Hand-over after the visit to the contractors' co-operative.

Their members treat terraced and waterlogged fields that no tractor can enter. They want an agricultural spraying drone that also spreads seed and fertiliser. Forecast: 20,000 a year.

**Load.** 20 L of spray, or 25 kg of granules with 35 L of room for them. Changing from one job to the other happens in the field with hand tools.

**Rate.** At least 10 L/min of spray in total, each half of the swath dosed on its own, drop size adjustable in flight. 25 kg of granules must be out within 45 seconds.

**Flight.** Hover for 7.2 minutes with 20 L aboard, at about 5.5 kW. Take-off mass at most 65 kg, which is their permit. Total thrust at least 1.5 times the take-off weight, for gusts. It flies planned lines by itself, holds its height over the crop, avoids obstacles by day and night, and sends the pilot a forward picture.

**Battery.** It must take the packs they own: 52.2 V, 13 Ah, 6 kg, 200 by 96 mm and 290 mm tall plus a handle. Each has a 43 mm guide rib front and rear, a blade socket under an overhang at its rear and a 6.5 mm lock hole. Packs are swapped after every flight, without tools.

**Size.** Ready to fly, rotors included, it stands on a 3.5 m square pad. For the road it goes, blades on, under a trailer cover 1.6 by 1.6 m and 0.8 m high. One person prepares it without tools.

**Surroundings.** Dust, spray chemicals, fertiliser, rain, hosing down every evening, 0 to 40 °C.

**Cost.** They compare us with a towed sprayer. We need a works cost below 4,000 euros without the pack.

The designer's answer:

**What 679 watt-hours can lift**

The pack holds 52.2 V × 13 Ah = 679 Wh. At 5.5 kW that is 7.4 minutes, so hover power rules the layout. I budget 32 kg ready to fly with the pack: 52 kg with spray, 57 kg with granules. With four rotors, 57 kg means 140 N each. I size arms, frame and motors for 260 N each, or 1,040 N in all.

Ideal hover power falls as the rotor grows. At 140 N a 1,372 mm rotor needs about 0.87 kW of air power and a 1,000 mm one about 1.2 kW, which would cost two of the seven minutes. Eight small rotors would recover the disc area but double the motors, controllers and folding joints, and the cost aim can't carry that. So it is four rotors of 1,372 mm. In plan the front and rear discs pass about 60 mm apart, and the rear ones stand almost 100 mm higher.

I drive the rotors directly, because a gearbox would be one more thing to seal against the hose. I estimate 6.8 N m at 1,570 rpm in the 57 kg hover and 13 N m at 2,150 rpm at full thrust. The 100 × 33 mm outrunner gives 8 N m continuously and 20 N m at peak, and 48 rpm/V × 52.2 V leaves speed in hand. Two 6002 bearings, 36 mm apart, carry the shaft.

Carbon blades would be stiffer, but 160,000 blades a year at this cost call for moulding in glass-filled nylon. Moulding dislikes thick sections, so five grooves and a set of pockets core the shank.

**Folding 3.1 metres under a trailer cover**

Open, the discs span about 3,130 by 2,800 mm. Plug-off arms would mean parting power, signal and hose connections every day. Arms that fold down fail on length: 745 mm can't hang from a hinge 340 mm above the ground. So the arms swing back and forward on nearly upright pins. The rear hinges sit 104 mm above the front ones, and all pins lean 4.5°. Folded, the front motors therefore lie 745 × sin 4.5° = 58 mm lower than they would on upright pins, and the rear ones as much higher, so the front motors pass under the rear arms. The blades must fold too: left spread, they would reach 2 × (255 + 686) = 1,882 mm across, or about 2.3 m if turned lengthwise.

Full thrust bends a hinge with 260 N × 0.745 m = 194 N m. The two ears are 49 mm apart between centres, so they see a 4.0 kN couple. If the 10 mm hinge pin took it alone, its shear stress would be 51 MPa, but bending governs: 2.8 kN at each bracket × 10 mm / 98 mm³ is about 290 MPa. Annealed 420 stainless yields near 345 MPa, so the pin must be specified hardened. In fact an 8 mm catch pin, 52 mm away, shares it. The ears stop on that pin and a sprung lever hooks behind it. A nylon keeper blocks the lever, and an inductive sensor reports the hook shut.

The arm is a 40 × 36 mm carbon tube bonded 70 mm deep into a die-cast root. At the socket's mouth the moment is 260 × 0.631 = 164 N m, and 164,000 / 2,161 mm³ gives 76 MPa.

**A frame from saw and die**

A one-piece carbon frame would be lighter, but slow to lay up at 20,000 a year. I use four sawn 25 × 60 × 2 mm aluminium box beams, a 20 × 50 mm middle beam, and eight A380 brackets that hold the hinge bores. Die casting asks for draft and even walls, so the brackets are pocketed down to 4 mm webs. Sleeves inside the beams let the bolts clamp without crushing them, and two dowels per corner keep the bores in line. The sawn crossbeam ends need brushing by hand before anodising. The skids are bent 25 × 1.5 mm tube.

**One vessel for two jobs**

A separate tank and hopper would each fit their job better, but need two large tools and two sets of fittings. The cost aim decides for one blow-moulded HDPE vessel with a 190 mm throat. For spraying, a cap on a foam gasket shuts the throat from below. For spreading, the cap stays off and the throat feeds the spreader. The vessel rests on three 30 kg load cells, so the aircraft knows what is left.

*Spray.* One pump with a splitter couldn't dose each side alone, so there are two, at 6 L/min each. A magnet drives each impeller through a closed cup, so no shaft seal meets the chemicals. Pressure nozzles tie drop size to flow. A 72 mm spinning disc lets me set it by speed, so one hangs on a lance under each rear motor, about 400 mm below the blades.

*Granules.* Seven ports open about 44 cm², and I expect 0.85 kg/s through them. Throwing that off a 200 mm disc at 1,100 rpm takes 0.85 × 115 × 0.098² = 0.94 N m. The geared motor gives 1.1 N m continuously and 2.5 N m at peak. That is tight once the stirrer drags, but a load lasts only half a minute. The belt runs in its own tunnel, shut off from the granules.

**Current, signals and hoses**

Each speed controller hangs in a finned die-cast case under the arm, next to its motor and in the downwash. In the body, it would need three heavy phase leads through every hinge. Each arm now takes one 10 AWG pair and a small signal bundle, plus an aerial lead in front or a hose at the rear, all looped at the hinge. A 16 mm² trunk feeds the nose.

Radar, stereo unit, tilting camera, headlights and radio sit in the nose; a downward radar and the satellite aerials sit on the tail. The flight board rides on four gel dampers: 0.6 N/mm under 95 g gives 13 Hz, half the rotors' 26 Hz. All boards outside the arms are potted up to sealed sockets, so the shells only need to shield and drain.

**Putting it together**

Beams and brackets are bolted and dowelled first, then skids, guides and load cells. Each arm is finished on the bench with motor, controller and wiring, and goes on with one pin. Decks and boards follow, then the vessel from above and the spreader from below, the shells, the rotors, and last the pack. In service, a rotor's blades come off once the six screws through its clamp plate are out. The pack slides down two guides onto its connector, and a spring plunger locks it.

**Against the brief**

- *20 L, 25 kg, 35 L:* the lift is there; the volume is to be tested by filling.
- *Changeover:* met; four thumb screws for the spreader, two screws for the cover over its plug and eight M4 screws for the cap.
- *10 L/min:* 12 L/min by design, each side on its own pump; to be tested. At 6 L/min a disc turns at only about 4,000 rpm, against 15,000 at 1 L/min, so fine drops come only at low rates. Even 4,000 rpm takes 0.1 × 419 × 0.036² = 0.054 N m against the motor's continuous 0.035, so a stronger one is needed, and the co-operative must name its drop sizes.
- *45 seconds:* 25 / 0.85 = 29 s; to be tested.
- *7.2 minutes at 5.5 kW:* missed, and by more with everything aboard. At 52 kg I get 7.4 minutes, but that empties the pack. Spray gear and spreader together bring the empty mass to an estimated 36 kg; with 20 L that takes about 6.2 kW and gives 6.6 minutes. Crews should leave the spreader off when spraying; whether that comes down to the budgeted 32 kg is to be weighed. Even then 7.2 minutes leave only 0.2 for landing, so the flight board's program brings the aircraft back from the field and lands it by itself on a reserve, whose size is to be set by discharge tests and the way back. That cuts the hover below 7.2 minutes: will the co-operative accept this, or fly with less than 20 L? With 25 kg of granules at 57 kg, 120 A gives 6.5 minutes.
- *65 kg:* met at 57 kg on budget; about 61 kg with both outfits is too close for an estimate and must be weighed.
- *Thrust:* 1,040 N is 1.86 times the weight at 57 kg and 1.74 at 61 kg; met at 52.2 V. At 45 V even unloaded motors reach only 2,160 rpm; 1.5 times 61 kg needs 1,990 rpm, to be worked out with the winding's resistance.
- *Pad:* met, 3.13 by 2.8 m.
- *Trailer:* fits as parked, about 1.1 m long, 1.46 m wide and 675 mm high. The front blades park 41° off their arms and set the width, but the holders that must keep them there aren't in the model yet.
- *Battery and preparation without tools:* met by hand levers and plunger; for one person to unload 26 kg or more, a ramp is still needed.
- *Planned lines, height, obstacles, night, picture:* the sensors are fitted; to be tested.
- *Dust, chemicals, washing, heat:* to be tested, above all the blades, since nylon softens when wet.
- *Cost:* not costed; to be priced before tooling. The single vessel, moulded blades, die castings and sawn beams serve it.

Two more trade-offs. In hover the trunk carries 61 A, but full thrust takes 2.6 times the shaft power and so about 160 A, or 185 A once the pack sags to 45 V. Terminals for 85 A, 10 mm square, would stand that for seconds only; a long gust can outlast them, and a burnt terminal stops both front rotors. So all four are 12 mm square, with 16 solder tails, and specified for 200 A. How hot they, the boards' copper and the cable get at 185 A is to be tested. The pack's 300 A connector would carry twice that, and the arms' 85 A terminals half, so the controllers must limit the current. And the spreader disc clears flat ground by just 39 mm, too little where skids sink in; the trailer's height leaves 125 mm for taller ones, still to be drawn.

design.py (build123d, millimetres) builds the pieces and their assembly, and ends with product, the parts list, where each made piece names the folder of its shop programs. Its other words: bodies: what moves as one, the first standing still; joins: how the copies of a body hold; joints: a tree, each at 0 in the pose drawn; stops: copies that meet at the end of a range; loops: pins that close a linkage; couples: gears, screws, belts and cables; springs: their two ends; order: each copy with the way it comes from, and how far; show: about six seconds of the product at work; along: threaded on before the wire is fixed; limbs: a latch, tab or flap that bends as part of its piece; carries: the load of its use; yearly: how many are made in a year; spec: the ratings, loads, sizes and flows of such a product; aside: pushed off its place meanwhile; drives: what moves each axis; tools: tool points with their payload; balances: it walks, flies, swims or balances; unit: two parts of one bought reducer or screw; harnesses: wires and cables with their ends, holds and runs, cut to length. Part 1 of 5:

FILE: design.py
"""Agricultural quadcopter: four folding arms, a 35 L hopper with spreader, two pumps and two rotary atomisers."""
import math
from functools import cache

from build123d import *


ADD, CUT, KEEP = Mode.ADD, Mode.SUBTRACT, Mode.INTERSECT
UP, DOWN = (0, 0, 1), (0, 0, -1)
PITCH = {2: 0.4, 3: 0.5, 4: 0.7, 5: 0.8, 6: 1, 8: 1.25, 10: 1.5}  # ISO 261 coarse threads
TAP_DRILL = {2: 1.6, 3: 2.5, 4: 3.3, 5: 4.2, 6: 5, 8: 6.8, 10: 8.5}
CLEAR = {2: 2.4, 3: 3.4, 4: 4.5, 5: 5.5, 6: 6.6, 8: 9}  # ISO 273 medium
STOCK = 0.5  # on the machined faces of die castings
VESTIGE = 1  # room for the vestige of a moulding's gate, where it would touch a neighbour
SHUT_OFF = 3  # draft of the notches in which a mould's halves shut on each other

# ---------------------------------------------------------------- skeleton
HINGE_X = 235
FRONT_HINGE, REAR_HINGE = (-335, 340), (210, 444)  # y and z of the hinge pins
HINGE_LEAN = 4.5  # the front arms dip and the rear arms rise as they fold
FRONT_SWEEP, REAR_SWEEP = 29.5, 40.5
ARM_LENGTH, ARM_OFFSET, ARM_SKEW = 745, 20, 2.5
TUBE_D, TUBE_BORE, TUBE_START, TUBE_END = 40, 36, 44, -14  # the start from the pin, the end from the rotor
BEAM_W, BEAM_H, BEAM_WALL, BEAM_R, BEAM_SLOPE = 25, 60, 2, 2.5, 12.5
FRAME_HALF, CROSSBEAM_Y = 185, 15
SIDE_X = FRAME_HALF - BEAM_W / 2
ROTOR_D, BLADE_PIVOT = 1372, 45
ROTOR_ANGLES = (78, -82, -61, -70)  # front left, front right, rear left, rear right
ROTOR_WAYS = (-1, 1, 1, -1)
SPREADER_Y, SPREADER_TURN = -70, 155
VOLTS, FULL_VOLTS = 52.2, 58.8
ARM_AMPS, PHASE_AMPS = 30, 40  # from the battery in a hover at 57 kg, and in the windings at the rated torque

ENDS = (Pos(0, *FRONT_HINGE) * Rot(-HINGE_LEAN, 0, 0), Pos(0, *REAR_HINGE) * Rot(180 - HINGE_LEAN, 0, 0))  # y points to the middle of the frame
MIDDLE = Pos(0, (FRONT_HINGE[0] + REAR_HINGE[0]) / 2, (FRONT_HINGE[1] + REAR_HINGE[1]) / 2) * Rot(BEAM_SLOPE, 0, 0)
CORNERS = [(end, sweep, side) for end, sweep in zip(ENDS, (FRONT_SWEEP, REAR_SWEEP)) for side in (1, -1)]
FLIP = Rot(180, 0, 0)
PINS = [end * Pos(side * HINGE_X, 0, 0) for end, sweep, side in CORNERS]
ROOTS = [pin * (Rot(0, 0, -sweep) if side > 0 else Rot(0, 0, 180 + sweep) * FLIP) for pin, (end, sweep, side) in zip(PINS, CORNERS)]  # x along the arm, which folds toward y


def socket_place(side):
    return Pos(TUBE_START, -ARM_OFFSET, 0) * Rot(0, side * ARM_SKEW, 0)


TUBES = [root * socket_place(side) * (FLIP if k in (1, 2) else Location()) for k, (root, (end, sweep, side)) in enumerate(zip(ROOTS, CORNERS))]
PODS = [tube * Pos(ARM_LENGTH - TUBE_START, 0, 0) for tube in TUBES]  # on the arm's axis under the rotor
ROTORS = [pod * Rot(0, 0, angle - heading) for pod, angle, heading in zip(PODS, ROTOR_ANGLES, (-FRONT_SWEEP, 180 + FRONT_SWEEP, REAR_SWEEP, 180 - REAR_SWEEP))]
NOSE, TAIL = Pos(0, FRONT_HINGE[0] - 2, FRONT_HINGE[1]), Pos(0, REAR_HINGE[0] + 8, REAR_HINGE[1])
HOPPER = Pos(0, SPREADER_Y, 0)
SPREADER = HOPPER * Rot(0, 0, SPREADER_TURN)  # x points to its drive housing


# ---------------------------------------------------------------- features
def sin(angle):
    return math.sin(math.radians(angle))


def cos(angle):
    return math.cos(math.radians(angle))


def tan(angle):
    return math.tan(math.radians(angle))


def polar(radius, angle):
    return radius * cos(angle), radius * sin(angle)


def ring_of(radius, count, start=0):
    return [polar(radius, start + 360 * k / count) for k in range(count)]


def four(x, y):
    return [(x, y), (-x, y), (-x, -y), (x, -y)]


def rect(x0, x1, y0, y1):
    return [(x0, y0), (x1, y0), (x1, y1), (x0, y1)]


def both_x(half):
    return [*half, *((-p[0], *p[1:]) for p in reversed(half) if p[0])]


def both_y(half):
    return [*half, *((p[0], -p[1], *p[2:]) for p in reversed(half) if p[1])]


def point(place, x=0, y=0, z=0):
    return [round(v, 3) for v in (place * Pos(x, y, z)).position]


def way(place, x=0, y=0, z=1):
    return [round(v, 6) for v in ((place * Pos(x, y, z)).position - place.position).normalized()]


def outline(corners, radius=0):
    """A sketch of a polygon with rounded corners; a third number gives a corner its own radius."""
    if sum(a[0] * b[1] - a[1] * b[0] for a, b in zip(corners, [*corners[1:], corners[0]])) < 0:
        corners = corners[::-1]
    with BuildSketch(mode=Mode.PRIVATE) as sketch:
        Polygon(*[c[:2] for c in corners], align=None)
        for corner in corners:
            if r := corner[2] if len(corner) > 2 else radius:
                fillet(sketch.vertices().sort_by_distance((*corner[:2], 0))[0], r)
    return sketch.sketch


def pad(corners, z0, z1, radius=0, draft=1, mode=ADD, on=Plane.XY):
    """An extrusion from z0 that narrows toward z1 by its draft."""
    plane = on if isinstance(on, Plane) else Plane(on)
    plane = plane.offset(z0)
    if z1 < z0:
        plane, corners = Plane(plane.origin, plane.x_dir, -plane.z_dir), [(c[0], -c[1], *c[2:]) for c in corners]
    prism = Solid.extrude(outline(corners, radius).face(), (0, 0, abs(z1 - z0)))
    if draft:
        prism = prism.draft([face for face in prism.faces() if abs(face.normal_at().Z) < 0.5], Plane.XY, draft)
    add(plane * prism, mode=mode)


def posts(spots, d, z0, z1, draft=1, mode=ADD, on=Location()):
    """Round bosses or cored holes, d across at z0, that narrow toward z1."""
    high, place = abs(z1 - z0), on.location if isinstance(on, Plane) else on
    with Locations(*[place * Pos(x, y, z0) * Rot(180 * (z1 < z0), 0, 0) for x, y in spots]):
        if draft:
            Cone(d / 2, d / 2 - high * tan(draft), high, align=(Align.CENTER, Align.CENTER, Align.MIN), mode=mode)
        else:
            Cylinder(d / 2, high, align=(Align.CENTER, Align.CENTER, Align.MIN), mode=mode)


def rod(d, z0, z1, mode=ADD, on=Location()):
    posts([(0, 0)], d, z0, z1, 0, mode, on)


def block(x0, x1, y0, y1, z0, z1, radius=0, mode=ADD):
    pad(rect(x0, x1, y0, y1), z0, z1, radius, 0, mode)


def turned(profile, mode=ADD, on=Location()):
    """A revolve of (radius, z) corners."""
    revolve(on * (Plane.XZ * outline(profile)), Axis(on), mode=mode)


def hole(at, along, d, depth, **more):
    return {"at": list(at), "along": list(along), "d": d, "depth": depth, **more}


def tapped(at, along, size, depth):
    return hole(at, along, TAP_DRILL[size], depth + 3 * PITCH[size], tap=size, tap_depth=depth)


def reamed(at, along, d, depth):
    return hole(at, along, round(d - 0.3, 1), depth, ream=d, countersink=round(d + 0.8, 1))


def drilled(holes):
    """Drilled, tapped and reamed holes; threads are plain, at their major diameter."""
    cutters = []
    for h in holes:
        r, deep = h["d"] / 2, h["depth"]
        wide, length = h.get("tap", h.get("ream", h["d"])) / 2, h.get("tap_depth", deep - 0.5)
        mouth = [(h["countersink"] / 2, 0), (wide, h["countersink"] / 2 - wide)] if "countersink" in h else [(wide, 0)]
        step = [(wide, length), (r, length)] if wide > r else []
        section = Plane.XZ * outline([(0, 0), *mouth, *step, (r, deep), (0, deep + r / tan(59))])
        cutters.append(Plane(h["at"], z_dir=h["along"]) * revolve(section, Axis.Z, mode=Mode.PRIVATE))
    add(cutters, mode=CUT)


def cored(spots, drill, z0, z1):
    """Tapered cores in holes that are drilled afterwards."""
    posts(spots, drill - 0.3, z0, z1, 1.2, CUT)


def inside_corners(part, *heights):
    """The sharp inside edges of a piece; with heights, those that lie level at one of them."""
    normals = {}
    for face in part.faces():
        for edge in face.edges():
            if not heights or any(all(abs((edge @ t).Z - z) < 0.01 for t in (0, 0.5, 1)) for z in heights):
                normals.setdefault(edge, []).append(face.normal_at(edge @ 0.5))
    kinks = {edge: pair[0] - pair[-1] for edge, pair in normals.items()}
    return ShapeList(edge for edge, kink in kinks.items() if kink.length > 0.3 and part.part.is_inside(edge @ 0.5 + kink * 0.1))


def blended(corners, radius, mode=ADD):
    """A faceted body with blended edges; the corners are the centres of its corner radii."""
    core = ConvexPolyhedron(corners, mode=Mode.PRIVATE).solid()
    add(core.offset_3d([], radius, kind=Kind.ARC), mode=mode)


def octagons(rows, rise=0):
    """Corners from rows of (z, half width, front, back, front chamfer, back chamfer); the rows climb along y by rise."""
    return [(x, y, z + rise * y) for z, half, front, back, cut_f, cut_b in rows
            for x, y in dict.fromkeys(both_x([(half - cut_f, front), (half, front + cut_f), (half, back - cut_b), (half - cut_b, back)]))]


def mirrored(piece, plane=Plane.YZ):
    with BuildPart() as part:
        add(piece)
        mirror(about=plane, mode=Mode.REPLACE)
    return part.part


# ---------------------------------------------------------------- skin
SHELL = 2.2
NOSE_ROWS = [(-78, 62, -92, -19, 16, 0), (-48, 85, -138, -16, 18, 0), (0, 92, -150, -14, 18, 0), (36, 88, -147, -15.5, 16, 0), (62, 64, -126, -18, 22, 0)]
WING_PLAN = [(178, -124), (178, -66), (152, -19)]
WING_ROWS = [(-56, 0.97), (0, 1), (19, 0.99)]  # z, and the plan's scale about its middle
RADAR_Y, RADAR_Z = -114, 114
TAIL_ROWS = [(-60, 104, 18, 84, 0, 20), (-34, 134, 15.5, 102, 0, 29), (0, 136, 14, 104, 0, 30), (32, 130, 15.5, 98, 0, 29)]
POD_ROWS = [(-56, 24, -22, 26, 8, 8), (-24, 46, -62, 74, 22, 26), (0, 47, -63, 75, 22, 26), (14, 46.5, -62.5, 74.5, 22, 26), (36, 45, -42, 48, 19, 21)]
FUNNEL_ROWS = [(184, 78, -80, 74, 44, 42), (244, 118, -140, 78, 36, 34), (304, 118, -188, 78, 34, 34), (470, 118, -188, 78, 34, 34)]
CROWN_ROWS = [(458, 168, -226, 104.5, 44, 30), (490, 172, -228, 106, 46, 31), (570, 128, -225, 52, 44, 36)]
FUNNEL_R, CROWN_R, HOPPER_WALL = 22, 20, 2.5
THROAT_D, THROAT_Z, MOUTH_Y = 190, 132, -104
NECK_D, NECK_Z = 140, THROAT_Z - 3.2  # the neck centres the throat's gasket
MOUTH = Pos(0, MOUTH_Y, CROWN_ROWS[-1][0] + MOUTH_Y * tan(BEAM_SLOPE)) * Rot(BEAM_SLOPE, 0, 0) * Pos(0, 0, CROWN_R)  # on the hopper's top face
HOPPER_SHOULDER = Pos(0, 0, CROWN_ROWS[0][0]) * Rot(BEAM_SLOPE, 0, 0) * Pos(0, 0, -CROWN_R)  # it lies on the load cells with this face
MOUTH_HALF, MOUTH_R, MOUTH_H = 114, 72, 14


def nose_skin(wall=0):
    with BuildPart() as part:
        blended(octagons(NOSE_ROWS), 14 - wall)
        blended([(x * f, -70 + (y + 70) * f, z) for z, f in WING_ROWS for x, y in both_x(WING_PLAN)], 10 - wall)
        turned([(0, 40), (44 - wall, 40), (35 - wall, RADAR_Z - wall, 3.5 - wall), (0, RADAR_Z - wall)], on=Pos(0, RADAR_Y, 0))
        if not wall:
            fillet(inside_corners(part), SHELL / 2)
    return part.part


def tail_skin(wall=0):
    with BuildPart() as part:
        blended(octagons(TAIL_ROWS), 14 - wall)
    return part.part


def pod_skin(wall=0):
    with BuildPart() as part:
        blended([(y, x, z) for x, y, z in octagons(POD_ROWS)], 8 - wall)
    return part.part


def hopper_skin(wall=0, neck=0):
    def loop(place, z):
        """The edges that lie at a height over a place and nearest to its axis."""
        face = min(part.faces().filter_by(GeomType.PLANE), key=lambda f: abs(point(place.inverse(), *f.center())[2] - z) + f.normal_at().cross(Vector(way(place))).length)
        return (face.inner_wires() or [face.outer_wire()])[0].edges()

    slump = wall / 4  # the inner face of a blown wall is rounder than the mould
    with BuildPart() as part:
        blended(octagons(FUNNEL_ROWS), FUNNEL_R - wall)
        blended(octagons(CROWN_ROWS, tan(BEAM_SLOPE)), CROWN_R - wall)
        fillet(loop(HOPPER_SHOULDER, wall), 3.5 + wall)
        end = NECK_Z - wall - neck
        turned([(0, end), (NECK_D / 2 - wall, end), (NECK_D / 2 - wall, THROAT_Z + wall, 1 + wall + slump), (THROAT_D / 2 - wall, THROAT_Z + wall, 5 - wall), (THROAT_D / 2 - wall, 200), (0, 200)])
        if wall:
            fillet(inside_corners(part).filter_by_position(Axis.Z, THROAT_Z, 201), wall + slump)
        pad(four(MOUTH_HALF - wall, MOUTH_HALF - wall), -10, MOUTH_H - wall, MOUTH_R - wall, 0, on=MOUTH)
        fillet(loop(MOUTH, -wall), 3 + wall)
        fillet(loop(MOUTH, MOUTH_H - wall), 4 - wall + slump)
    return part.part


# ---------------------------------------------------------------- skid and blade
SKID_D, SKID_WALL, SKID_BEND = 25, 1.5, 50
SOCKETS = ((-49, 11), (-49, -22))  # front and rear, from the hinge pin
SOCKET_FLOOR, SOCKET_DEPTH = 40, 30
SKID_RUN = [(203, -354, 112), (211, -316, 12.5), (211, -205, 12.5), (206, -137, 84), (206, 122, 84), (211, 195, 12.5), (211, 324, 12.5), (203, 351, 104)]


def skid_corners(side=1):
    (fx, fy), (rx, ry) = SOCKETS
    front = [point(PINS[0], fx, fy, -z) for z in (SOCKET_FLOOR, SOCKET_FLOOR + 62)]
    rear = [point(PINS[2], rx, ry, z) for z in (SOCKET_FLOOR + 58, SOCKET_FLOOR)]
    return [Vector(side * x, y, z) for x, y, z in (*front, *SKID_RUN, *rear)]


BLADE_ROOT_T, BLADE_ROOT_R, BLADE_SKIN = 12, 20, 3.6
BLADE_HEEL_R = 19.5  # the heel swings clear of the hub's tower until the root's flank stops on it
# from the pivot: chord, thickness, pitch angle, rise, sweep
BLADE_ROWS = [(24, 34, 11, 0, 0, 0), (55, 40, 10, 5, 0, 0), (90, 57, 7.6, 14, 0, -2), (130, 76, 6, 18, 1, -5), (180, 84, 5.5, 17, 2, -6), (250, 81, 5.2, 14, 4, -5), (330, 73, 4.8, 11.5, 7, -4),
              (410, 64, 4.3, 9.5, 11, -3), (490, 55, 3.8, 8, 15, -3), (560, 46, 3.2, 7, 19, -4), (610, 36, 2.6, 6.5, 23, -7), (ROTOR_D / 2 - BLADE_PIVOT, 20, 2, 6, 26, -13)]
BLADE_POCKETS = [[(-8.7, 1.5), (-16.5, 1.5), (-11.8, 11.8), (-1.5, 16.5), (-1.5, 8.7), (-6.2, 6.2)], [(1.5, 8.7), (1.5, 16.5), (16, 16.5), (16, 1.5), (8.7, 1.5), (6.2, 6.2)], rect(19, 30.5, 1.5, 16.5)]
BLADE_EDGE = 0.9  # land at the leading and trailing edges
BLADE_GROOVES = [5.4 * k - 8.5 for k in range(5)]


def blade_spot(row, along, above):
    """A point of a section: along runs from the leading edge (0) to the trailing edge (1), above from the lower face (-1) to the upper (1)."""
    x, chord, thick, angle, rise, sweep = row
    camber = 0.01 * angle * chord * along * (1 - along)
    half = BLADE_EDGE / 2 + (thick - BLADE_EDGE) * 1.3 * math.sqrt(along) * (1 - along)
    y, z = chord * (0.5 - along), camber + above * half
    return Vector(x, sweep + y * cos(angle) - z * sin(angle), rise + y * sin(angle) + z * cos(angle))


def blade_section(row):
    stations = (0, 0.03, 0.12, 0.28, 0.5, 0.75, 1)
    upper, lower = ([blade_spot(row, s, above) for s in stations] for above in (1, -1))
    curves = [Edge.make_spline(face, parameters=[math.sqrt(s) for s in stations]) for face in (upper, lower)]
    return Face(Wire([curves[0], Edge.make_line(upper[-1], lower[-1]), curves[1], Edge.make_line(lower[0], upper[0])]))


@cache
def make_blade_ccw():
    """Blades are weighed and paired within 0.5 g; each pair is balanced on its hub."""
    sections = [blade_section(row) for row in BLADE_ROWS]
    with BuildPart() as grooves:  # narrow grooves along the stress let the thick shank cool without voids
        for y in BLADE_GROOVES:
            pad([(33, y - 1), (118, 1.3 * y - 1), (118, 1.3 * y + 1), (33, y + 1)], -9, 8, 0.9)
        loft([Pos(0, 0, -BLADE_SKIN) * section for section in sections], mode=KEEP)
    with BuildPart() as part:
        loft(sections)
        for z in (BLADE_ROOT_T / 2, -BLADE_ROOT_T / 2):
            pad(both_y([(-BLADE_HEEL_R, BLADE_ROOT_R, BLADE_HEEL_R), (34, BLADE_ROOT_R, 1.5)]), 0, z)
            pad(rect(-BLADE_ROOT_R - 1, VESTIGE - BLADE_ROOT_R, -10, 10), z, 0, mode=CUT)
        add(grooves.part, mode=CUT)
        for pocket in BLADE_POCKETS:
            for s in (1, -1):
                pad([(x, s * y) for x, y in pocket], -BLADE_ROOT_T / 2, BLADE_ROOT_T / 2 - BLADE_SKIN, 1.5, 1, CUT)
        fillet(inside_corners(part, BLADE_ROOT_T / 2 - BLADE_SKIN), 1)
        rod(10.1, -8, 8, CUT)
    return part.part


@cache
def make_blade_cw():
    return mirrored(make_blade_ccw(), Plane.XZ)


def skid_holes(side):
    corners = skid_corners(side)
    return [hole(end + (after - end).normalized() * SOCKET_DEPTH / 2 + Vector(SKID_D / 2, 0, 0), (-1, 0, 0), CLEAR[5], SKID_D + 1) for end, after in (corners[:2], corners[:-3:-1])]


def skid(side):
    corners = skid_corners(side)
    with BuildPart() as part:
        with BuildLine() as path:
            FilletPolyline(*corners, radius=SKID_BEND)
        with BuildSketch(Plane(corners[0], z_dir=corners[1] - corners[0])):
            Circle(SKID_D / 2)
            Circle(SKID_D / 2 - SKID_WALL, mode=CUT)
        sweep(path=path.wire())
        drilled(skid_holes(side))
    return part.part


@cache
def make_skid_left():
    return skid(1)


@cache
def make_skid_right():
    return skid(-1)


# ---------------------------------------------------------------- frame
BEAM_TOP, BUTT_Y, BEAM_KINK = BEAM_H / 2, CROSSBEAM_Y + BEAM_W / 2, BEAM_SLOPE + HINGE_LEAN
SIDE_LENGTH = 496
KINK_Y = point(ENDS[0].inverse() * MIDDLE)[1] - point(ENDS[0].inverse() * MIDDLE)[2] / tan(BEAM_KINK)  # where a side beam's axis meets the crossbeam's plane
CROSS_BOLTS, SIDE_BOLTS, DECK_BOLT_X = (160, 138), (218, 192), 45  # from the middle of each beam
DOWEL_D, CROSS_DOWEL, SIDE_DOWEL = 6, sum(CROSS_BOLTS) / 2, sum(SIDE_BOLTS) / 2  # two dowels through both brackets hold each hinge's bores in line
TRUNK_X, TRUNK_WAY, TRUNK_DROP, TRUNK_HOLE, LEAD_HOLE = 114, 146, 14, 20, 16  # cable ways
MID_BEAM = Pos(0, 54, MIDDLE.position.Z + (44 - MIDDLE.position.Y) * tan(BEAM_SLOPE))  # on its rear face
MID_W, MID_H, MID_SCREW, MID_WEB = 20, 50, 19, 3
GUIDE_SCREW_X, CELL_SCREW, SIDE_CELL_Y = 33, 16, 50
GUIDES = [MID_BEAM * Rot(0, 0, 180) * Rot(90, 0, 0), ENDS[1] * Pos(0, BUTT_Y, 0) * Rot(-90, 0, 0)]  # z toward the battery, y up
CLIP_AT, CLIP_SCREWS, CLIP_REACH = 100, (36, 55), HINGE_X + ARM_OFFSET - FRAME_HALF
CLIPS = [end * Pos(side * (HINGE_X + ARM_OFFSET), TUBE_START, 0) * Rot(-ARM_SKEW, 0, 0) * Pos(0, CLIP_AT, 0) * Rot(90, 0, 0) * Rot(0, 90 - 90 * side, 0) for end, sweep, side in CORNERS]  # on the folded arm's axis
PILOT = {2.9: 2.3, 3.5: 2.8}  # for thread-forming screws
SLEEVE_D, SLEEVE_LENGTH = 8, BEAM_H - BEAM_WALL  # the bolts clamp the hollow beams through sleeves
LOCK_X, LOCK_RISE, LOCK_T, LOCK_SCREWS = -77.5, 32, 4, [(-86, 0), (-101, 0)]  # the battery's plunger, on the rear crossbeam


def nut_hole(at, along, depth=4):
    """The hole for a countersunk M4 rivet nut."""
    return hole(at, along, 6, depth, countersink=8)


def sleeve_holes(x, y, up=1):
    """A sleeve goes in through the lower wall and stands against the upper one."""
    return [hole((x, y, up * BEAM_TOP), (0, 0, -up), CLEAR[5], 4), hole((x, y, -up * BEAM_TOP), (0, 0, up), SLEEVE_D, 4)]


def dowel_holes(x, y):
    return [reamed((x, y, s * BEAM_TOP), (0, 0, -s), DOWEL_D, 4) for s in (1, -1)]


def crossbeam_holes(rear):
    down = 1 if rear else -1
    holes = [h for s in (1, -1) for x in (*CROSS_BOLTS, DECK_BOLT_X) for h in sleeve_holes(s * x, 0, -down)] + dowel_holes(CROSS_DOWEL, 0) + dowel_holes(-CROSS_DOWEL, 0)
    holes.append(hole((-TRUNK_X, BEAM_W / 2, down * TRUNK_DROP), (0, -1, 0), TRUNK_HOLE, BEAM_W + 1))
    for s, lock in zip((1, -1), LOCK_SCREWS):
        if rear:
            holes += [nut_hole((s * GUIDE_SCREW_X, BEAM_W / 2, 0), (0, -1, 0)), nut_hole((*lock, -BEAM_TOP), UP), hole((s * TRUNK_X, BEAM_W / 2, -TRUNK_DROP), (0, -1, 0), LEAD_HOLE, BEAM_W + 1)]
        else:
            holes.append(nut_hole((s * CELL_SCREW, 0, BEAM_TOP), DOWN))
    return holes


def crossbeam(rear):
    with BuildPart() as part:
        with BuildSketch(Plane.YZ):
            RectangleRounded(BEAM_W, BEAM_H, BEAM_R)
            RectangleRounded(BEAM_W - 2 * BEAM_WALL, BEAM_H - 2 * BEAM_WALL, BEAM_R - BEAM_WALL, mode=CUT)
        extrude(amount=FRAME_HALF, both=True)
        drilled(crossbeam_holes(rear))
    return part.part


@cache
def make_front_crossbeam():
    return crossbeam(False)


@cache
def make_rear_crossbeam():
    return crossbeam(True)


def on_side_beam(place, *at):
    return point(MIDDLE.inverse() * place, *at)[1:]


TRUNK_CLIP_Y, TRUNK_CLIP_RISE = (-90, 40), 14


def side_holes(side):
    outer, inward, outward = side * BEAM_W / 2, (-side, 0, 0), (side, 0, 0)
    holes = [*(h for s in (1, -1) for y in SIDE_BOLTS for h in sleeve_holes(0, s * y)), *dowel_holes(0, SIDE_DOWEL), *dowel_holes(0, -SIDE_DOWEL),
             *(nut_hole((0, SIDE_CELL_Y + s * CELL_SCREW, BEAM_TOP), DOWN) for s in (1, -1)),
             *(nut_hole((outer, *on_side_beam(clip, 0, y, 0)), inward) for clip in CLIPS[::2] for y in CLIP_SCREWS),
             *(nut_hole((-outer, y, TRUNK_CLIP_RISE), outward) for y in TRUNK_CLIP_Y if side < 0)]
    for s in (1, -1):  # the middle beam's screws pass the outer wall and bear on the inner one
        spot = on_side_beam(MID_BEAM, 0, -MID_W / 2, s * MID_SCREW)
        holes += [hole((outer, *spot), inward, 9.5, 4), hole((-outer, *spot), outward, CLEAR[5], 4)]
    return holes


def side_beam(side):
    with BuildPart() as part:
        with BuildSketch(Plane.XZ):
            RectangleRounded(BEAM_W, BEAM_H, BEAM_R)
            RectangleRounded(BEAM_W - 2 * BEAM_WALL, BEAM_H - 2 * BEAM_WALL, BEAM_R - BEAM_WALL, mode=CUT)
        extrude(amount=SIDE_LENGTH / 2 + 20, both=True)
        for s in (1, -1):
            split(bisect_by=Plane((0, s * SIDE_LENGTH / 2, 0), z_dir=(0, -s * cos(BEAM_SLOPE), s * sin(BEAM_SLOPE))))
        drilled(side_holes(side))
    return part.part


@cache
def make_side_beam_left():
    return side_beam(1)


@cache
def make_side_beam_right():
    return side_beam(-1)


MID_PROFILE = both_y([(0, MID_H / 2, 1), (-MID_W, MID_H / 2, 1), (-MID_W, MID_H / 2 - 3, 1), (-14.5, MID_H / 2 - 3, 1), (-14.5, 14.5, 4), (-MID_WEB, 14.5, 1)])  # channel with two screw bosses
MID_HOLES = [*(tapped((s * (FRAME_HALF - BEAM_W), -MID_W / 2, z * MID_SCREW), (-s, 0, 0), 5, 13) for s in (1, -1) for z in (1, -1)),
             *(nut_hole((s * GUIDE_SCREW_X, 0, 0), (0, -1, 0)) for s in (1, -1)), hole((-TRUNK_WAY, 0, 0), (0, -1, 0), TRUNK_HOLE, 5)]


@cache
def make_middle_beam():
    with BuildPart() as part:
        extrude(Plane.YZ * outline(MID_PROFILE), FRAME_HALF - BEAM_W, both=True)
        posts([(-MID_W / 2, z * MID_SCREW) for z in (1, -1)], TAP_DRILL[5], -FRAME_HALF, FRAME_HALF, 0, CUT, Plane.YZ)
        drilled(MID_HOLES)
    return part.part


BRACKET_T, BRACKET_WEB, PIN_D, CATCH_D, CATCH_OFF = 9, 4, 10, 8, 52  # the catch pin is m6: 0.006 to 0.025 tight in its holes
SENSOR_AT, SENSOR_H, SENSOR_FLATS, SENSOR_LEAD = (-17, -44), 9.5, 13, 150  # along and across the arm, over the shut hook; its lead leaves by the flat at this angle
FRONT_PLAN = [(-108, 0), (-62, -2), (-36, -57, 9), (-17, -57, 9), (16, -12, 12), (12, 13, 11), (-48, 38, 20), (-50, 104), (-75, 104), (-77, 30, 8), (-108, 30)]
REAR_PLAN = [(-108, 0), (-69, -1), (-69, -37, 14), (-32, -53, 9), (16, -12, 12), (12, 13, 11), (-48, 38, 20), (-50, 104), (-75, 104), (-77, 30, 8), (-108, 30)]
BRACKET_POCKETS = [rect(-104, -61, 5, 24), [(-57, 5), (-11, 5), (-6, 15), (-30, 24), (-57, 24)], [(-10, -9), (-22, -35), (-16, -34), (8, -12)]]
FRONT_POCKET, REAR_POCKET = [(-56, 1), (-48, -17), (-34, -19), (-30, -35), (-12, 1)], [(-64, 1), (-64, -4), (-36, -4), (-28, -30), (-12, 1)]


def bracket_seat(face, y):
    """Height of the beams' face on which a bracket lies: face 1 is the top in front and the underside at the rear."""
    return max(face * BEAM_TOP, (y - KINK_Y) * tan(BEAM_KINK) + face * BEAM_TOP / cos(BEAM_KINK))


def bracket_kink(face):
    return KINK_Y + face * BEAM_TOP * (1 - 1 / cos(BEAM_KINK)) / tan(BEAM_KINK)


def bracket_holes(rear, face, side):
    pin, arm = PINS[2 * rear], Rot(0, 0, -CORNERS[2 * rear][1])
    beam, top = pin.inverse() * MIDDLE, face * (1 - 2 * rear)
    outer, inward = face * (BEAM_TOP + BRACKET_T), (0, 0, -face)
    holes = [reamed((0, 0, outer), inward, PIN_D, BRACKET_T + 2), reamed(point(arm, 0, -CATCH_OFF, outer), inward, CATCH_D - 0.01, BRACKET_T + 2),
             tapped(point(arm, *SENSOR_AT, face * BEAM_TOP), (0, 0, face), 4, BRACKET_T + 3),
             reamed((CROSS_DOWEL - HINGE_X, CROSSBEAM_Y, face * BEAM_TOP), (0, 0, face), DOWEL_D, BRACKET_WEB + 2),
             reamed(point(beam, SIDE_X, SIDE_DOWEL * (2 * rear - 1), top * (BEAM_TOP + BRACKET_WEB + 0.1)), way(beam, 0, 0, -top), DOWEL_D, BRACKET_WEB + 2),
             *(hole((x - HINGE_X, CROSSBEAM_Y, face * BEAM_TOP), (0, 0, face), CLEAR[5], BRACKET_WEB + 1) for x in CROSS_BOLTS),
             *(hole(point(beam, SIDE_X, y * (2 * rear - 1), top * (BEAM_TOP + BRACKET_WEB + 0.1)), way(beam, 0, 0, -top), CLEAR[5], BRACKET_WEB + 1) for y in SIDE_BOLTS)]
    return [{**h, "at": [side * h["at"][0], *h["at"][1:]]} for h in holes]


@cache
def bracket_casting(rear, face, side):
    if side < 0:
        return mirrored(bracket_casting(rear, face, 1))
    outer, web, kink = face * (BEAM_TOP + BRACKET_T), face * BRACKET_WEB / cos(BEAM_KINK), bracket_kink(face)
    with BuildPart() as part:
        pad(REAR_PLAN if rear else FRONT_PLAN, 29 if face > 0 else -6, face * 62, 4, 1.5)
        pad([(-70, face * BEAM_TOP), (kink, face * BEAM_TOP), (110, bracket_seat(face, 110)), (110, bracket_seat(face, 110) + web), (42, bracket_seat(face, 42) + web), (28, outer), (-70, outer)],
            -120, 30, 0, 0, KEEP, Plane.YZ)
        for pocket in (*BRACKET_POCKETS, REAR_POCKET if rear else FRONT_POCKET):
            pad(pocket, outer, face * (BEAM_TOP + BRACKET_WEB), 1.8, 4, CUT)
        if face == 2 * rear - 1:  # the lower brackets carry the skid's socket
            mouth = face * (SOCKET_FLOOR + SOCKET_DEPTH)
            posts([SOCKETS[rear]], SKID_D + 8, face * (BEAM_TOP + 1), mouth)
            pad(four(16.75, 5.5), face * (BEAM_TOP + 1), mouth, 1, on=Pos(*SOCKETS[rear]))  # flats for the cross bolt
            posts([SOCKETS[rear]], SKID_D - 0.2, mouth, face * SOCKET_FLOOR, 1, CUT)
            posts([SOCKETS[rear]], SKID_D - 4, face * SOCKET_FLOOR, face * (BEAM_TOP + BRACKET_WEB), 3, CUT)
    return part.part


def socket_holes(rear, face, side):
    x, y = SOCKETS[rear]
    bore = hole((side * x, y, face * (SOCKET_FLOOR + SOCKET_DEPTH)), (0, 0, -face), SKID_D, SOCKET_DEPTH, ream=SKID_D + 0.2, countersink=SKID_D + 1.5)
    return [bore, hole((side * (x + 17), y, face * (SOCKET_FLOOR + SOCKET_DEPTH / 2)), (-side, 0, 0), CLEAR[5], 35)] * (face == 2 * rear - 1)


def bracket(rear, face, side):
    with BuildPart() as part:
        add(bracket_casting(rear, face, side))
        drilled(bracket_holes(rear, face, side) + socket_holes(rear, face, side))
    return part.part


@cache
def make_upper_bracket_front_left():
    return bracket(0, 1, 1)


@cache
def make_upper_bracket_front_right():
    return bracket(0, 1, -1)


@cache
def make_lower_bracket_front_left():
    return bracket(0, -1, 1)


@cache
def make_lower_bracket_front_right():
    return bracket(0, -1, -1)


@cache
def make_upper_bracket_rear_left():
    return bracket(1, -1, 1)


@cache
def make_upper_bracket_rear_right():
    return bracket(1, -1, -1)


@cache
def make_lower_bracket_rear_left():
    return bracket(1, 1, 1)


@cache
def make_lower_bracket_rear_right():
    return bracket(1, 1, -1)


CLIP_FOOT, CLIP_W = 4, 24
CLIP_HOLES = [hole((CLIP_FOOT - CLIP_REACH, y, 0), (-1, 0, 0), CLEAR[4], CLIP_FOOT + 1) for y in CLIP_SCREWS]


@cache
def make_arm_clip(as_moulded=False):  # hard TPU, 72 Shore D
    foot = CLIP_FOOT - CLIP_REACH
    with BuildPart() as part:
        posts([(0, 0)], TUBE_D + 12, 0, CLIP_W / 2, 0.6)
        pad([(-CLIP_REACH, 6), (-20, -12), (-19, -8), (foot, 9), (foot, 19), (-12, 15), (-12, 19), (foot, 23), (foot, 63), (-CLIP_REACH, 63)], 0, CLIP_W / 2, 0.8, 0.6)
        for s in (1, -1):  # lips that lead the arm in
            pad([(8, s * 17), (26, s * 22), (25, s * 26), (7, s * 21)], 0, CLIP_W / 2, 1.5, 0.6)
        posts([(0, 0)], TUBE_D + 0.4, CLIP_W / 2, 0, 0.6, CUT)
        pad([(0, -14.9), (30, -23.3), (30, 23.3), (0, 14.9)], CLIP_W / 2, 0, 0, 0.6, CUT)
        mirror(about=Plane.XY)
        if not as_moulded:
            drilled(CLIP_HOLES)
    return part.part


LOCK_W = 25
LOCK_PROFILE = [(LOCK_X + LOCK_T, 0), (LOCK_X + LOCK_T, LOCK_RISE + 11), (LOCK_X, LOCK_RISE + 11), (LOCK_X, LOCK_T, 3), (LOCK_X - 31, LOCK_T), (LOCK_X - 31, 0)]
LOCK_HOLES = [hole((LOCK_X + LOCK_T, 0, LOCK_RISE), (-1, 0, 0), 10.2, LOCK_T + 1), *(hole((*spot, 0), UP, CLEAR[4], LOCK_T + 1) for spot in LOCK_SCREWS)]


@cache
def make_plunger_angle():
    with BuildPart() as part:
        extrude(Plane.XZ * outline(LOCK_PROFILE, 1), LOCK_W / 2, both=True)
        drilled(LOCK_HOLES)
    return part.part


GUIDE_T, GUIDE_GAP, GUIDE_LEDGE = 3, 22, -27


@cache
def make_battery_guide():
    with BuildPart() as part:
        pad(four(40, 32), 0, GUIDE_T, 5)
        pad(both_x([(GUIDE_GAP + 3, GUIDE_LEDGE - 3), (GUIDE_GAP + 3, 22), (GUIDE_GAP + 6, 30), (GUIDE_GAP + 3, 31), (GUIDE_GAP, 23), (GUIDE_GAP, GUIDE_LEDGE)]), GUIDE_T, 14, 1)
        fillet(inside_corners(part, GUIDE_T), 0.9)
        posts([(s * GUIDE_SCREW_X, 0) for s in (1, -1)], CLEAR[4], 0, GUIDE_T, 0, CUT)
    return part.part


# ---------------------------------------------------------------- arm hinge and latch
EAR_IN, EAR_OUT, BULKHEAD_X, SOCKET_LENGTH, SOCKET_R = 20, 28.8, 40, 70, 24
SOCKET_BORE = TUBE_D + 0.2  # with the bond gap
LATCH_AT, LEVER_Z, LEVER_T, LEVER_EDGE = (32, -53), 16, 7, -55
LEVER_END = 132  # short of the clip that holds the folded arm
RIVET_D, RIVET_AT = 4, 42
EAR_DRAFT = ARM_SKEW + 0.7  # the mould opens square to the socket
STOP_X = CATCH_D / 2 - EAR_IN * tan(EAR_DRAFT)  # the ears bear on the catch pin
EAR_PLAN = [(-13.6, 15.5, 13.5), (-13.6, -10, 12), (STOP_X, -36, 8), (STOP_X, -61, 3), (TUBE_START + 1.3, -63, 9), (TUBE_START + 1.3, 5, 1.8), (BULKHEAD_X - 2, 5, 5)]
EAR_POCKETS = [([(10, -7), (4, -13), (5, -21.8), (40.5, -21.8), (40.5, -2), (13, 2)], 4.5), ([(1.5, -24), (7, -34), (7, -57), (24, -58), (26, -46), (41, -46), (40.5, -24)], 2)]  # and their floors
SOCKET_RIBS = [(20, 0, 5.4), (11.5, 15, 4.6), (0, 19, 3.2), (-11.5, 15, 3.2)]  # from the socket's axis: place, foot, width


def ear_gap(mode=CUT):
    """The room between the ears, through which the cables pass; it widens toward the latch."""
    mouth, grow = 90, 45 * tan(0.55)
    pad(rect(-40, BULKHEAD_X + 53 * tan(0.55), -EAR_IN - grow, EAR_IN + grow), mouth, -20, 0, 0.55, mode, Plane.XZ)
    pad(rect(0, TUBE_START + 4, -EAR_IN - grow, EAR_IN + grow), mouth, ARM_OFFSET + SOCKET_R + 1, 0, 0.55, mode, Plane.XZ)


def socket_core(side, mode=CUT, reach=1):
    r, mouth = TUBE_D / 2, SOCKET_LENGTH
    turned([(0, -8), (16.8, -8), (17.2, STOCK), (r - 1.4, STOCK), (r - 0.15, mouth), (SOCKET_R + 3, mouth), (SOCKET_R + 3, mouth + reach), (0, mouth + reach)], mode, socket_place(side) * Rot(0, 90, 0))


def root_holes(side):
    socket = socket_place(side)
    return [reamed((0, 0, EAR_OUT), DOWN, 12, 2 * EAR_OUT + 2), reamed((*LATCH_AT, EAR_OUT), DOWN, 4.98, 2 * EAR_OUT + 2),
            hole(point(socket, RIVET_AT, SOCKET_R, 0), (0, -1, 0), RIVET_D + 0.1, 2 * SOCKET_R + 1)]


def root_fitting(side, as_cast=False):
    socket, wall = socket_place(side), SOCKET_R - 1
    with BuildPart() as ribs:  # they lead the ears' load into the socket
        for y, foot, wide in SOCKET_RIBS:
            pad(rect(-2.5, 34, y - wide / 2, y + wide / 2), foot, EAR_OUT - 0.8, 0, 2)
        split(bisect_by=Plane((6, 0, EAR_OUT - 0.8), z_dir=(-2, -0.6, -6)))
        mirror(about=Plane.XY)
    with BuildPart() as part:
        pad(EAR_PLAN, 0, EAR_OUT, draft=EAR_DRAFT)
        for pocket, floor in EAR_POCKETS:
            pad(pocket, EAR_OUT, EAR_IN + floor, 2.5, EAR_DRAFT, CUT)
        for spot, core in (((0, 0), 11.5), (LATCH_AT, 4.5)):
            posts([spot], core, EAR_OUT, EAR_IN - 1, EAR_DRAFT, CUT)
        mirror(about=Plane.XY)
        add(socket * ribs.part)
        turned([(0, -2), (SOCKET_R, -2), (SOCKET_R, 8), (wall, 16), (wall, RIVET_AT - 7), (SOCKET_R, RIVET_AT - 5), (SOCKET_R, RIVET_AT + 5), (wall, RIVET_AT + 7), (wall, SOCKET_LENGTH - 6),
                (SOCKET_R + 1.5, SOCKET_LENGTH - 4), (SOCKET_R + 1.5, SOCKET_LENGTH), (0, SOCKET_LENGTH)], on=socket * Rot(0, 90, 0))
        ear_gap()
        socket_core(side)
        if not as_cast:
            r = SOCKET_BORE / 2
            turned([(0, 0), (r, 0), (r, SOCKET_LENGTH - 0.5), (r + 0.5, SOCKET_LENGTH), (0, SOCKET_LENGTH)], CUT, socket * Rot(0, 90, 0))
            drilled(root_holes(side))
    return part.part


@cache
def make_root_fitting_left():
    return root_fitting(1)


@cache
def make_root_fitting_right():
    return root_fitting(-1)


PIN_GRIP, PIN_THREAD, PIN_HEAD_D, PIN_HEAD_H, PIN_FIT = 2 * (BEAM_TOP + BRACKET_T), 13, 16, 6, PIN_D - 0.04
PIN_KEY, PIN_SOCKET, PIN_RUNOUT = 6, 3.5, -PIN_GRIP - 1.5  # the nut and its washer seat on the shoulder, and leave the ears free


@cache
def make_hinge_pin():
    with BuildPart() as part:
        turned([(0, PIN_HEAD_H), (PIN_HEAD_D / 2, PIN_HEAD_H, 0.8), (PIN_HEAD_D / 2, 0), (PIN_FIT / 2, 0), (PIN_FIT / 2, -PIN_GRIP), (3.6, -PIN_GRIP), (3.6, PIN_RUNOUT),
                (4, PIN_RUNOUT), (4, -PIN_GRIP - PIN_THREAD), (0, -PIN_GRIP - PIN_THREAD)])
        pad(ring_of(PIN_KEY / 2 / cos(30), 6), PIN_HEAD_H, PIN_HEAD_H - PIN_SOCKET, 0, 0, CUT)
    return part.part


# The hook passes inside the catch pin and holds behind it, under the lock sensor
LEVER_PLAN = [(-4.5, -47.95, 3.5), (-4.5, -56.5), (-11, -56.5), (-23, -41, 2), (-16, -33, 4), (8, -33, 12), (32, -46, 8), (118, -47.5), (124, -42, 3), (LEVER_END, -42, 4),
              (LEVER_END, LEVER_EDGE, 4), (117, LEVER_EDGE), (44, -61, 6), (20, -68, 3), (13, -66, 3), (13, -47.95, 9)]
SET_SCREW_AT = (-CATCH_D / 2 - 8.05, -CATCH_OFF, LEVER_Z - 1)
SPOT_FACE_D, SPOT_FACE_AT = 5, (-12.4, *SET_SCREW_AT[1:])  # sunk in the hook's ramp, so that the set screw's drill starts square
LEVER_HOLES = [reamed((*LATCH_AT, LEVER_Z + LEVER_T / 2), DOWN, 5.1, 41), tapped(SPOT_FACE_AT, (1, 0, 0), 4, 10)]
SPRING_WIRE, SPRING_R, SPRING_TURNS, SPRING_PITCH, SPRING_LEG, SPRING_Z = 1.8, 7.1, 10.25, 2.95, 16, -18.9


@cache
def make_latch_lever(as_cast=False):
    with BuildPart() as part:
        for z in (LEVER_Z + LEVER_T / 2, LEVER_Z - LEVER_T / 2):
            pad(LEVER_PLAN, LEVER_Z, z, 1, 2)
        pad([(50, -59.7), (116, -54.5), (116, -51), (50, -56.2)], LEVER_Z, -12, 1.5, 1.2)  # grip
        pad([(-4.8, -47.5), (-4.8, -56.2), (-10.8, -56.2), (-17.5, -47.5)], LEVER_Z, LEVER_Z - 5.5, 1, 2)  # boss of the set screw
        posts([LATCH_AT], 12, LEVER_Z, 0.5 - EAR_IN)  # hub and spring arbor
        posts([(18, LATCH_AT[1] - SPRING_R - SPRING_WIRE / 2 - 2.65)], 5.5, LEVER_Z, -1)  # spring post
        cored([LATCH_AT], 4.8, LEVER_Z + LEVER_T / 2, 1)
        cored([LATCH_AT], 4.8, 0.5 - EAR_IN, -1)
        if not as_cast:
            posts([SPOT_FACE_AT[1:]], SPOT_FACE_D, SPOT_FACE_AT[0], -23, 0, CUT, Plane.YZ)
            drilled(LEVER_HOLES)
    return part.part


@cache
def make_latch_spring():
    with BuildPart() as part:
        with BuildLine() as path:
            coil = Helix(SPRING_PITCH, SPRING_PITCH * SPRING_TURNS, SPRING_R, lefthand=True)
            tip = Line(coil @ 0 + (0, SPRING_LEG, 0), coil @ 0)
            Line(coil @ 1, coil @ 1 - (SPRING_LEG, 0, 0))
        with BuildSketch(Plane(tip @ 0, z_dir=tip % 0)):
            Circle(SPRING_WIRE / 2)
        sweep(path=path.wire())
    return part.part


KEEPER_AT, KEEPER_W, KEEPER_T, KEEPER_ROOT, KEEPER_BARB = 80.5, 11, 2, -17.5, 2.2  # along the tube, from the socket's floor


def keeper_height(side):
    """The underside of the keeper's finger, which lies just over the lever's tip."""
    return LEVER_Z + LEVER_T / 2 + side * KEEPER_AT * tan(ARM_SKEW) + 0.7


def keeper(side):
    """A ring on the tube, with a finger whose barb stands behind the shut lever until a thumb lifts it."""
    low, barb = keeper_height(side), LEVER_EDGE + ARM_OFFSET - 0.3
    high, tip = low + KEEPER_T, low - KEEPER_BARB
    with BuildPart() as part:
        posts([(0, 0)], SOCKET_BORE + 2 * KEEPER_T + 0.2, 0, KEEPER_W / 2, 0.6)
        pad([(-13, 13), (-13, high), (barb - 10, high), (barb - 10, low + 0.4), (barb - 4.2, low + 0.4), (barb - 1.2, tip, 0.3), (barb, tip, 0.2), (barb, low, 0.2),
             (KEEPER_ROOT + 1, low), (KEEPER_ROOT + 1, 13)], 0, KEEPER_W / 2, 0.5, 0.6)
        posts([(0, 0)], SOCKET_BORE + 0.1, KEEPER_W / 2, 0, 0.6, CUT)
        mirror(about=Plane.XY)
    return part.part


@cache
def make_keeper_left():
    return keeper(1)


@cache
def make_keeper_right():
    return keeper(-1)


TUBE_LENGTH = ARM_LENGTH + TUBE_END - TUBE_START
WIRE_WINDOW, WINDOW_R, MOUNT_RIVET_X = (-178, -144, 11), 8, -42  # from the rotor's axis


def wire_window(more=0):
    start, end, half = WIRE_WINDOW
    return [(*corner, WINDOW_R + more) for corner in rect(start - more, end + more, -half - more, half + more)]


@cache
def make_arm_tube():
    shift = ARM_LENGTH - TUBE_START
    with BuildPart() as part:
        rod(TUBE_D, 0, TUBE_LENGTH, on=Plane.YZ)
        rod(TUBE_BORE, 0, TUBE_LENGTH, CUT, Plane.YZ)
        pad(wire_window(), -TUBE_D, 0, 0, 0, CUT, Pos(shift, 0))
        drilled([hole((RIVET_AT, TUBE_D / 2, 0), (0, -1, 0), RIVET_D + 0.1, TUBE_D + 1), hole((shift + MOUNT_RIVET_X, 0, TUBE_D / 2), DOWN, RIVET_D + 0.1, 4)])
    return part.part


# ---------------------------------------------------------------- motor mount, pod and speed controller
MOTOR_Z, POD_TOP, POD_BOTTOM, POD_WALL, MOUNT_R = 40, 44, -64, 1.8, 23
MOTOR_SCREWS = [polar(30, a) for a in (60, 120, 240, 300)]  # four M6 on a 60 circle
CLAMP_SCREWS = [(x, y) for x in (-52, -32) for y in (26, -26)]
HOOD_SCREWS, BOWL_SCREWS = [(0, 41), (0, -41)], [(0, 20), (0, -20)]
MOUNT_HOLES = [*(hole((*s, 0.5), UP, CLEAR[6], MOTOR_Z) for s in MOTOR_SCREWS), *(tapped((*s, 0.5), UP, 5, 14) for s in CLAMP_SCREWS),
               *(tapped((*s, POD_TOP - POD_WALL), DOWN, 3, 8) for s in HOOD_SCREWS), hole((MOUNT_RIVET_X, 0, MOUNT_R + 1), DOWN, RIVET_D + 0.1, 6)]


def half_rod(d, x0, x1, z, mode):
    """What lies above z of a rod along x."""
    with BuildSketch(Plane.YZ.offset(x0), mode=Mode.PRIVATE) as section:
        Circle(d / 2)
        with Locations((0, z - d / 2)):
            Rectangle(2 * d, d, mode=CUT)
    extrude(section.sketch, x1 - x0, mode=mode)


def mount_saddle(mode=CUT):
    half_rod(TUBE_D, -64, 27, 0.5, mode)

@cache
def make_motor_mount(as_cast=False):
    with BuildPart() as part:
        rod(2 * MOUNT_R, -70, 30, on=Plane.YZ)
        pad(rect(-59, 22, -30, 30), 0.5, 30, 0, 1.5, KEEP)
        pad(both_y([(-60, 33), (-24, 35), (-14, 47), (14, 47), (23, 33)]), 0.5, 3.5, 5, 2)
        posts(MOTOR_SCREWS, 12.5, 1, MOTOR_Z)
        posts(CLAMP_SCREWS, 10.5, 1, 12.5, 1.5)
        posts(HOOD_SCREWS, 8, 1, POD_TOP - POD_WALL)
        posts([(MOUNT_RIVET_X, 0)], 11, 20, MOUNT_R + 1, 3)
        for s in (1, -1):
            pad(rect(-14, 14, s * 26 - 1.7, s * 26 + 1.7), 1, 32)
            pad(rect(-1.7, 1.7, s * 26, s * 41), 1, 30)
        for x in (15, -15):
            pad(rect(x - 1.7, x + 1.7, -25, 25), 1, 28)
        mount_saddle()
        cored(MOTOR_SCREWS, CLEAR[6], 0.5, 22)
        cored(MOTOR_SCREWS, CLEAR[6], MOTOR_Z, 24)
        cored(CLAMP_SCREWS, TAP_DRILL[5], 0.5, 10.5)
        if not as_cast:
            drilled(MOUNT_HOLES)
    return part.part


CASE_TOP, CASE_RIM, CASE_FLOOR, CASE_WALL, CASE_EAR, CASE_DRAFT, CRADLE_T = -24, -25, -48, 2, 3, 1.5, 2.5  # the ears set the gasket's squeeze
CASE_END, CASE_SHOULDER, CASE_HALF, CASE_NECK, NECK_WALL = -187, -71.5, 38, 21, (-55, -50)
CASE_BODY = [(CASE_END, CASE_HALF), (CASE_SHOULDER, CASE_HALF), (CASE_SHOULDER, CASE_NECK, 2)]
CASE_PLAN = both_y([*CASE_BODY, (NECK_WALL[1], CASE_NECK, 1)])
CASE_SCREWS = [(x, y) for x in (-168, -88) for y in (42, -42)]
ESC_AT, ESC_SIZE, ESC_SCREWS, HEAT_PAD, HEAT_PAD_T = (-128, 0, -43), (106, 68), four(48.5, 30), rect(14, 38, -33, 33), 0.5
SUPPLY_POSTS, PHASE_POSTS = [(-9, 7.5), (-9, -7.5)], [(44.5, 13.4 * s) for s in (1, 0, -1)]  # screw terminals on the board
PHASE_BORES, PHASE_Z, NOTCH_HALF, NOTCH_FLOOR, GROMMET_FOOT = (11, 0, -11), -32, 17.5, -41, CASE_TOP - 1.5
CRADLE_HOLES = [*(hole((*s, CASE_TOP), UP, CLEAR[5], 25) for s in CLAMP_SCREWS), *(tapped((*s, CASE_TOP), UP, 3, 8) for s in CASE_SCREWS),
                *(tapped((*s, POD_BOTTOM + POD_WALL), UP, 4, 12) for s in BOWL_SCREWS)]


@cache
def make_cradle(as_cast=False):
    top = CASE_TOP + CRADLE_T
    with BuildPart() as part:
        pad(both_y([*CASE_BODY, (-60, CASE_NECK, 2), (-60, 33), (-25, 33), (-25, 19, 2), (-6, 19, 2), (-6, 26), (6, 26)]), CASE_TOP, top, 4, 2)
        for x, y in CASE_SCREWS:
            pad(rect(x - 4, x + 4, y * 0.8, y * 1.1), CASE_TOP, CASE_TOP + 6, 3.5, 2)
        posts(CLAMP_SCREWS, 11.5, top - 1, 0.2)  # they land on the mount before the tube is crushed
        for x in (-52, -32, -132):  # saddles under the tube
            pad(rect(x - 2.5, x + 2.5, -25, 25), top - 1, -3 if x > -100 else -12, 1, 1.5)
        rod(TUBE_D, -150, -20, CUT, Plane.YZ)
        posts(BOWL_SCREWS, 9, CASE_TOP, POD_BOTTOM + POD_WALL)
        pad(wire_window(0.15), top, CASE_TOP, 0, 3, CUT)
        pad(rect(-14, 10, -12, 12), top, CASE_TOP, 3, 3, CUT)
        cored(CLAMP_SCREWS, CLEAR[5], CASE_TOP, -3)
        if not as_cast:
            drilled(CRADLE_HOLES)
    return part.part


LENS = Pos(CASE_END, 0, CASE_RIM) * Rot(0, -90 - CASE_DRAFT, 0) * Pos(-12.5, 0, 0)  # on the case's end wall, bedded in sealant
LENS_SCREWS, LENS_T, LENS_WALL = [(0, 19), (0, -19)], 3, 5
CASE_HOLES = [*(tapped((ESC_AT[0] + x, y, ESC_AT[2]), DOWN, 3, 5.5) for x, y in ESC_SCREWS), *(tapped(point(LENS, x, y, 0), way(LENS, 0, 0, -1), 3, LENS_WALL + 1.5) for x, y in LENS_SCREWS),
              hole(point(LENS, 1, 0, 0), way(LENS, 0, 0, -1), 12, LENS_WALL + 1)]


def case_notch(mode=CUT):
    pad(rect(NECK_WALL[0] - 4, NECK_WALL[1] + 6, -NOTCH_HALF, NOTCH_HALF), CASE_RIM, NOTCH_FLOOR, 0, 3, mode)


def case_room(wall):
    return both_y([(CASE_END + LENS_WALL, CASE_HALF - wall), (CASE_SHOULDER - wall, CASE_HALF - wall), (CASE_SHOULDER - wall, CASE_NECK - wall), (NECK_WALL[0], CASE_NECK - wall, 1)])


@cache
def make_controller_case(as_cast=False):
    with BuildPart() as part:
        pad(CASE_PLAN, CASE_RIM, CASE_FLOOR, 4, CASE_DRAFT)
        for x, y in CASE_SCREWS:
            pad(rect(x - 4, x + 4, y * 0.8, y * 1.1), CASE_RIM, CASE_RIM - CASE_EAR, 3.5, 2)
        posts(CASE_SCREWS, 7.4, CASE_RIM, CASE_TOP, 3)
        for y in range(-21, 22, 7):  # cooling fins
            pad(rect(CASE_END + 6, CASE_SHOULDER - 6, y - 1.2, y + 1.2), CASE_FLOOR, CASE_FLOOR - 5, 1, 3)
        bosses = [(ESC_AT[0] + x, y) for x, y in ESC_SCREWS]
        for x, y in bosses[1:3]:
            pad(rect(x, bosses[0][0], y - 1.2, y + 1.2), CASE_FLOOR, CASE_FLOOR - 5, 1, 3)
        posts(bosses, 7, CASE_FLOOR, CASE_FLOOR - 5.5, 3)
        pad(case_room(2.5), CASE_RIM, CASE_FLOOR + CASE_WALL, 2, CASE_DRAFT, CUT)
        posts(bosses, 6.5, CASE_FLOOR + 1, ESC_AT[2], 3)
        pad([(x, 1.1 * y) for x, y in HEAT_PAD], CASE_FLOOR + 1, ESC_AT[2] - HEAT_PAD_T, 0, 3, on=Pos(ESC_AT[0], 0))  # takes the bridge's heat to the fins
        posts(CASE_SCREWS, 3.9, CASE_TOP, CASE_RIM - CASE_EAR, 3, CUT)
        case_notch()
        if not as_cast:
            drilled(CASE_HOLES)
    return part.part


@cache
def make_case_gasket():  # closed-cell EPDM
    with BuildPart() as part:
        pad(CASE_PLAN, 0, GASKET_T, 4, 0)
        pad(case_room(3.5), 0, GASKET_T, 2, 0, CUT)
    return part.part


@cache
def make_phase_seal():  # closed-cell EPDM; it closes the case's neck round the motor's leads
    high = CASE_RIM - NOTCH_FLOOR
    with BuildPart() as part:
        pad(both_x([(NOTCH_HALF - high * tan(3), 0), (NOTCH_HALF, high)]), 0, NECK_WALL[1] - NECK_WALL[0], 0, 0)
        posts([(y, PHASE_Z - NOTCH_FLOOR) for y in PHASE_BORES], 5.2, 0, NECK_WALL[1] - NECK_WALL[0], 0, CUT)
    return part.part


@cache
def make_window_grommet():
    """Lines the cut carbon edge, and seals the tube to the cradle."""
    with BuildPart() as part:
        pad(wire_window(2), GROMMET_FOOT, CASE_TOP)
        pad(wire_window(), CASE_TOP, -12, 0, 0.6)
        pad(wire_window(-1.5), -12, GROMMET_FOOT, 0, 0.6, CUT)
        rod(TUBE_BORE - 2, WIRE_WINDOW[0] - 1, WIRE_WINDOW[1] + 1, CUT, Plane.YZ)
    return part.part


@cache
def make_lamp_lens():
    with BuildPart() as part:
        pad(four(9.5, 24), 0, LENS_T, 3)
        pad(four(9, 14), LENS_T, 14, 5, 8)
        fillet(part.faces().sort_by(Axis.Z)[-1].edges(), 2.5)
        pad(four(7.4, 12.4), 0, 12, 3.5, 8, CUT)
        fillet(inside_corners(part, LENS_T, 12), 1)
        posts(LENS_SCREWS, CLEAR[3], 0, LENS_T, 0, CUT)
    return part.part


BOARD_T, TAIL_HOLE, TERMINAL_H, LUG_T = 1.6, 1.85, 7, 1.2
# by thread: M4 on the arms' boards (REDCUBE THR), M5 for the trunk
TERMINAL_HALF = {4: 5, 5: 6}
TERMINAL_TAILS = {4: [(4.43 * i, 4.43 * j) for i in (-1, 0, 1) for j in (-1, 0, 1)], 5: [(3 * i - 4.5, 3 * j - 4.5) for i in range(4) for j in range(4)]}


def tails_at(terminals, d=4):
    return [tail for spot in terminals for tail in shifted(TERMINAL_TAILS[d], spot)]


def board(size, screws, tails=()):
    with BuildPart() as part:
        with BuildSketch():
            RectangleRounded(*size, 2)
            with Locations(*screws):
                Circle(1.6, mode=CUT)
        extrude(amount=BOARD_T)
        if tails:
            posts(tails, TAIL_HOLE, 0, BOARD_T, 0, CUT)
    return part.part


@cache
def make_controller_board():
    return board(ESC_SIZE, ESC_SCREWS, tails_at(SUPPLY_POSTS + PHASE_POSTS))


def half_shell(skin, wall, side):
    add(skin())
    add(skin(wall), mode=CUT)
    block(-300, 300, -300, 300, 0, -side * 300, mode=CUT)


def hood_notch(mode=CUT):
    half_rod(TUBE_D + 0.6, -80, -55, 0, mode)


@cache
def make_pod_hood():
    with BuildPart() as part:
        half_shell(pod_skin, POD_WALL, 1)
        hood_notch()
        pad(both_y([(-26, 35), (26, 35), (45, 16)]), POD_TOP - 3, POD_TOP + 1, 5, 0, CUT)
        posts(HOOD_SCREWS, CLEAR[3], POD_TOP - 3, POD_TOP + 1, 0, CUT)
    return part.part


def bowl_notch(mode=CUT):
    pad(rect(-83.5, -45.5, -CASE_NECK - 3.8, CASE_NECK + 3.8), 0, -44.5, 0, SHUT_OFF, mode)


@cache
def make_pod_bowl():
    with BuildPart() as part:
        half_shell(pod_skin, POD_WALL, -1)
        bowl_notch()
        posts(BOWL_SCREWS, CLEAR[4], POD_BOTTOM - 1, POD_BOTTOM + 3, 0, CUT)
        rod(20, POD_BOTTOM - 1, POD_BOTTOM + 3, CUT)
        block(20, 23, -10, 10, POD_BOTTOM - 1, POD_BOTTOM + 3, 1.4, CUT)  # drain
    return part.part


# ---------------------------------------------------------------- motor and rotor head
BEARING_Z, BEARING_SIZE = (42, 78), (15, 32, 9)  # two 6002-2RS with C3 play; only the outer rings are pressed
STATOR_D, STATOR_BORE, STATOR_Z, STATOR_H, SLOTS, MAGNETS = 100, 42, 56, 33, 36, 42
RING_D, RING_Z, BELL_Z, BELL_D, HUB_Z = 110, 54, 95, 124, 101
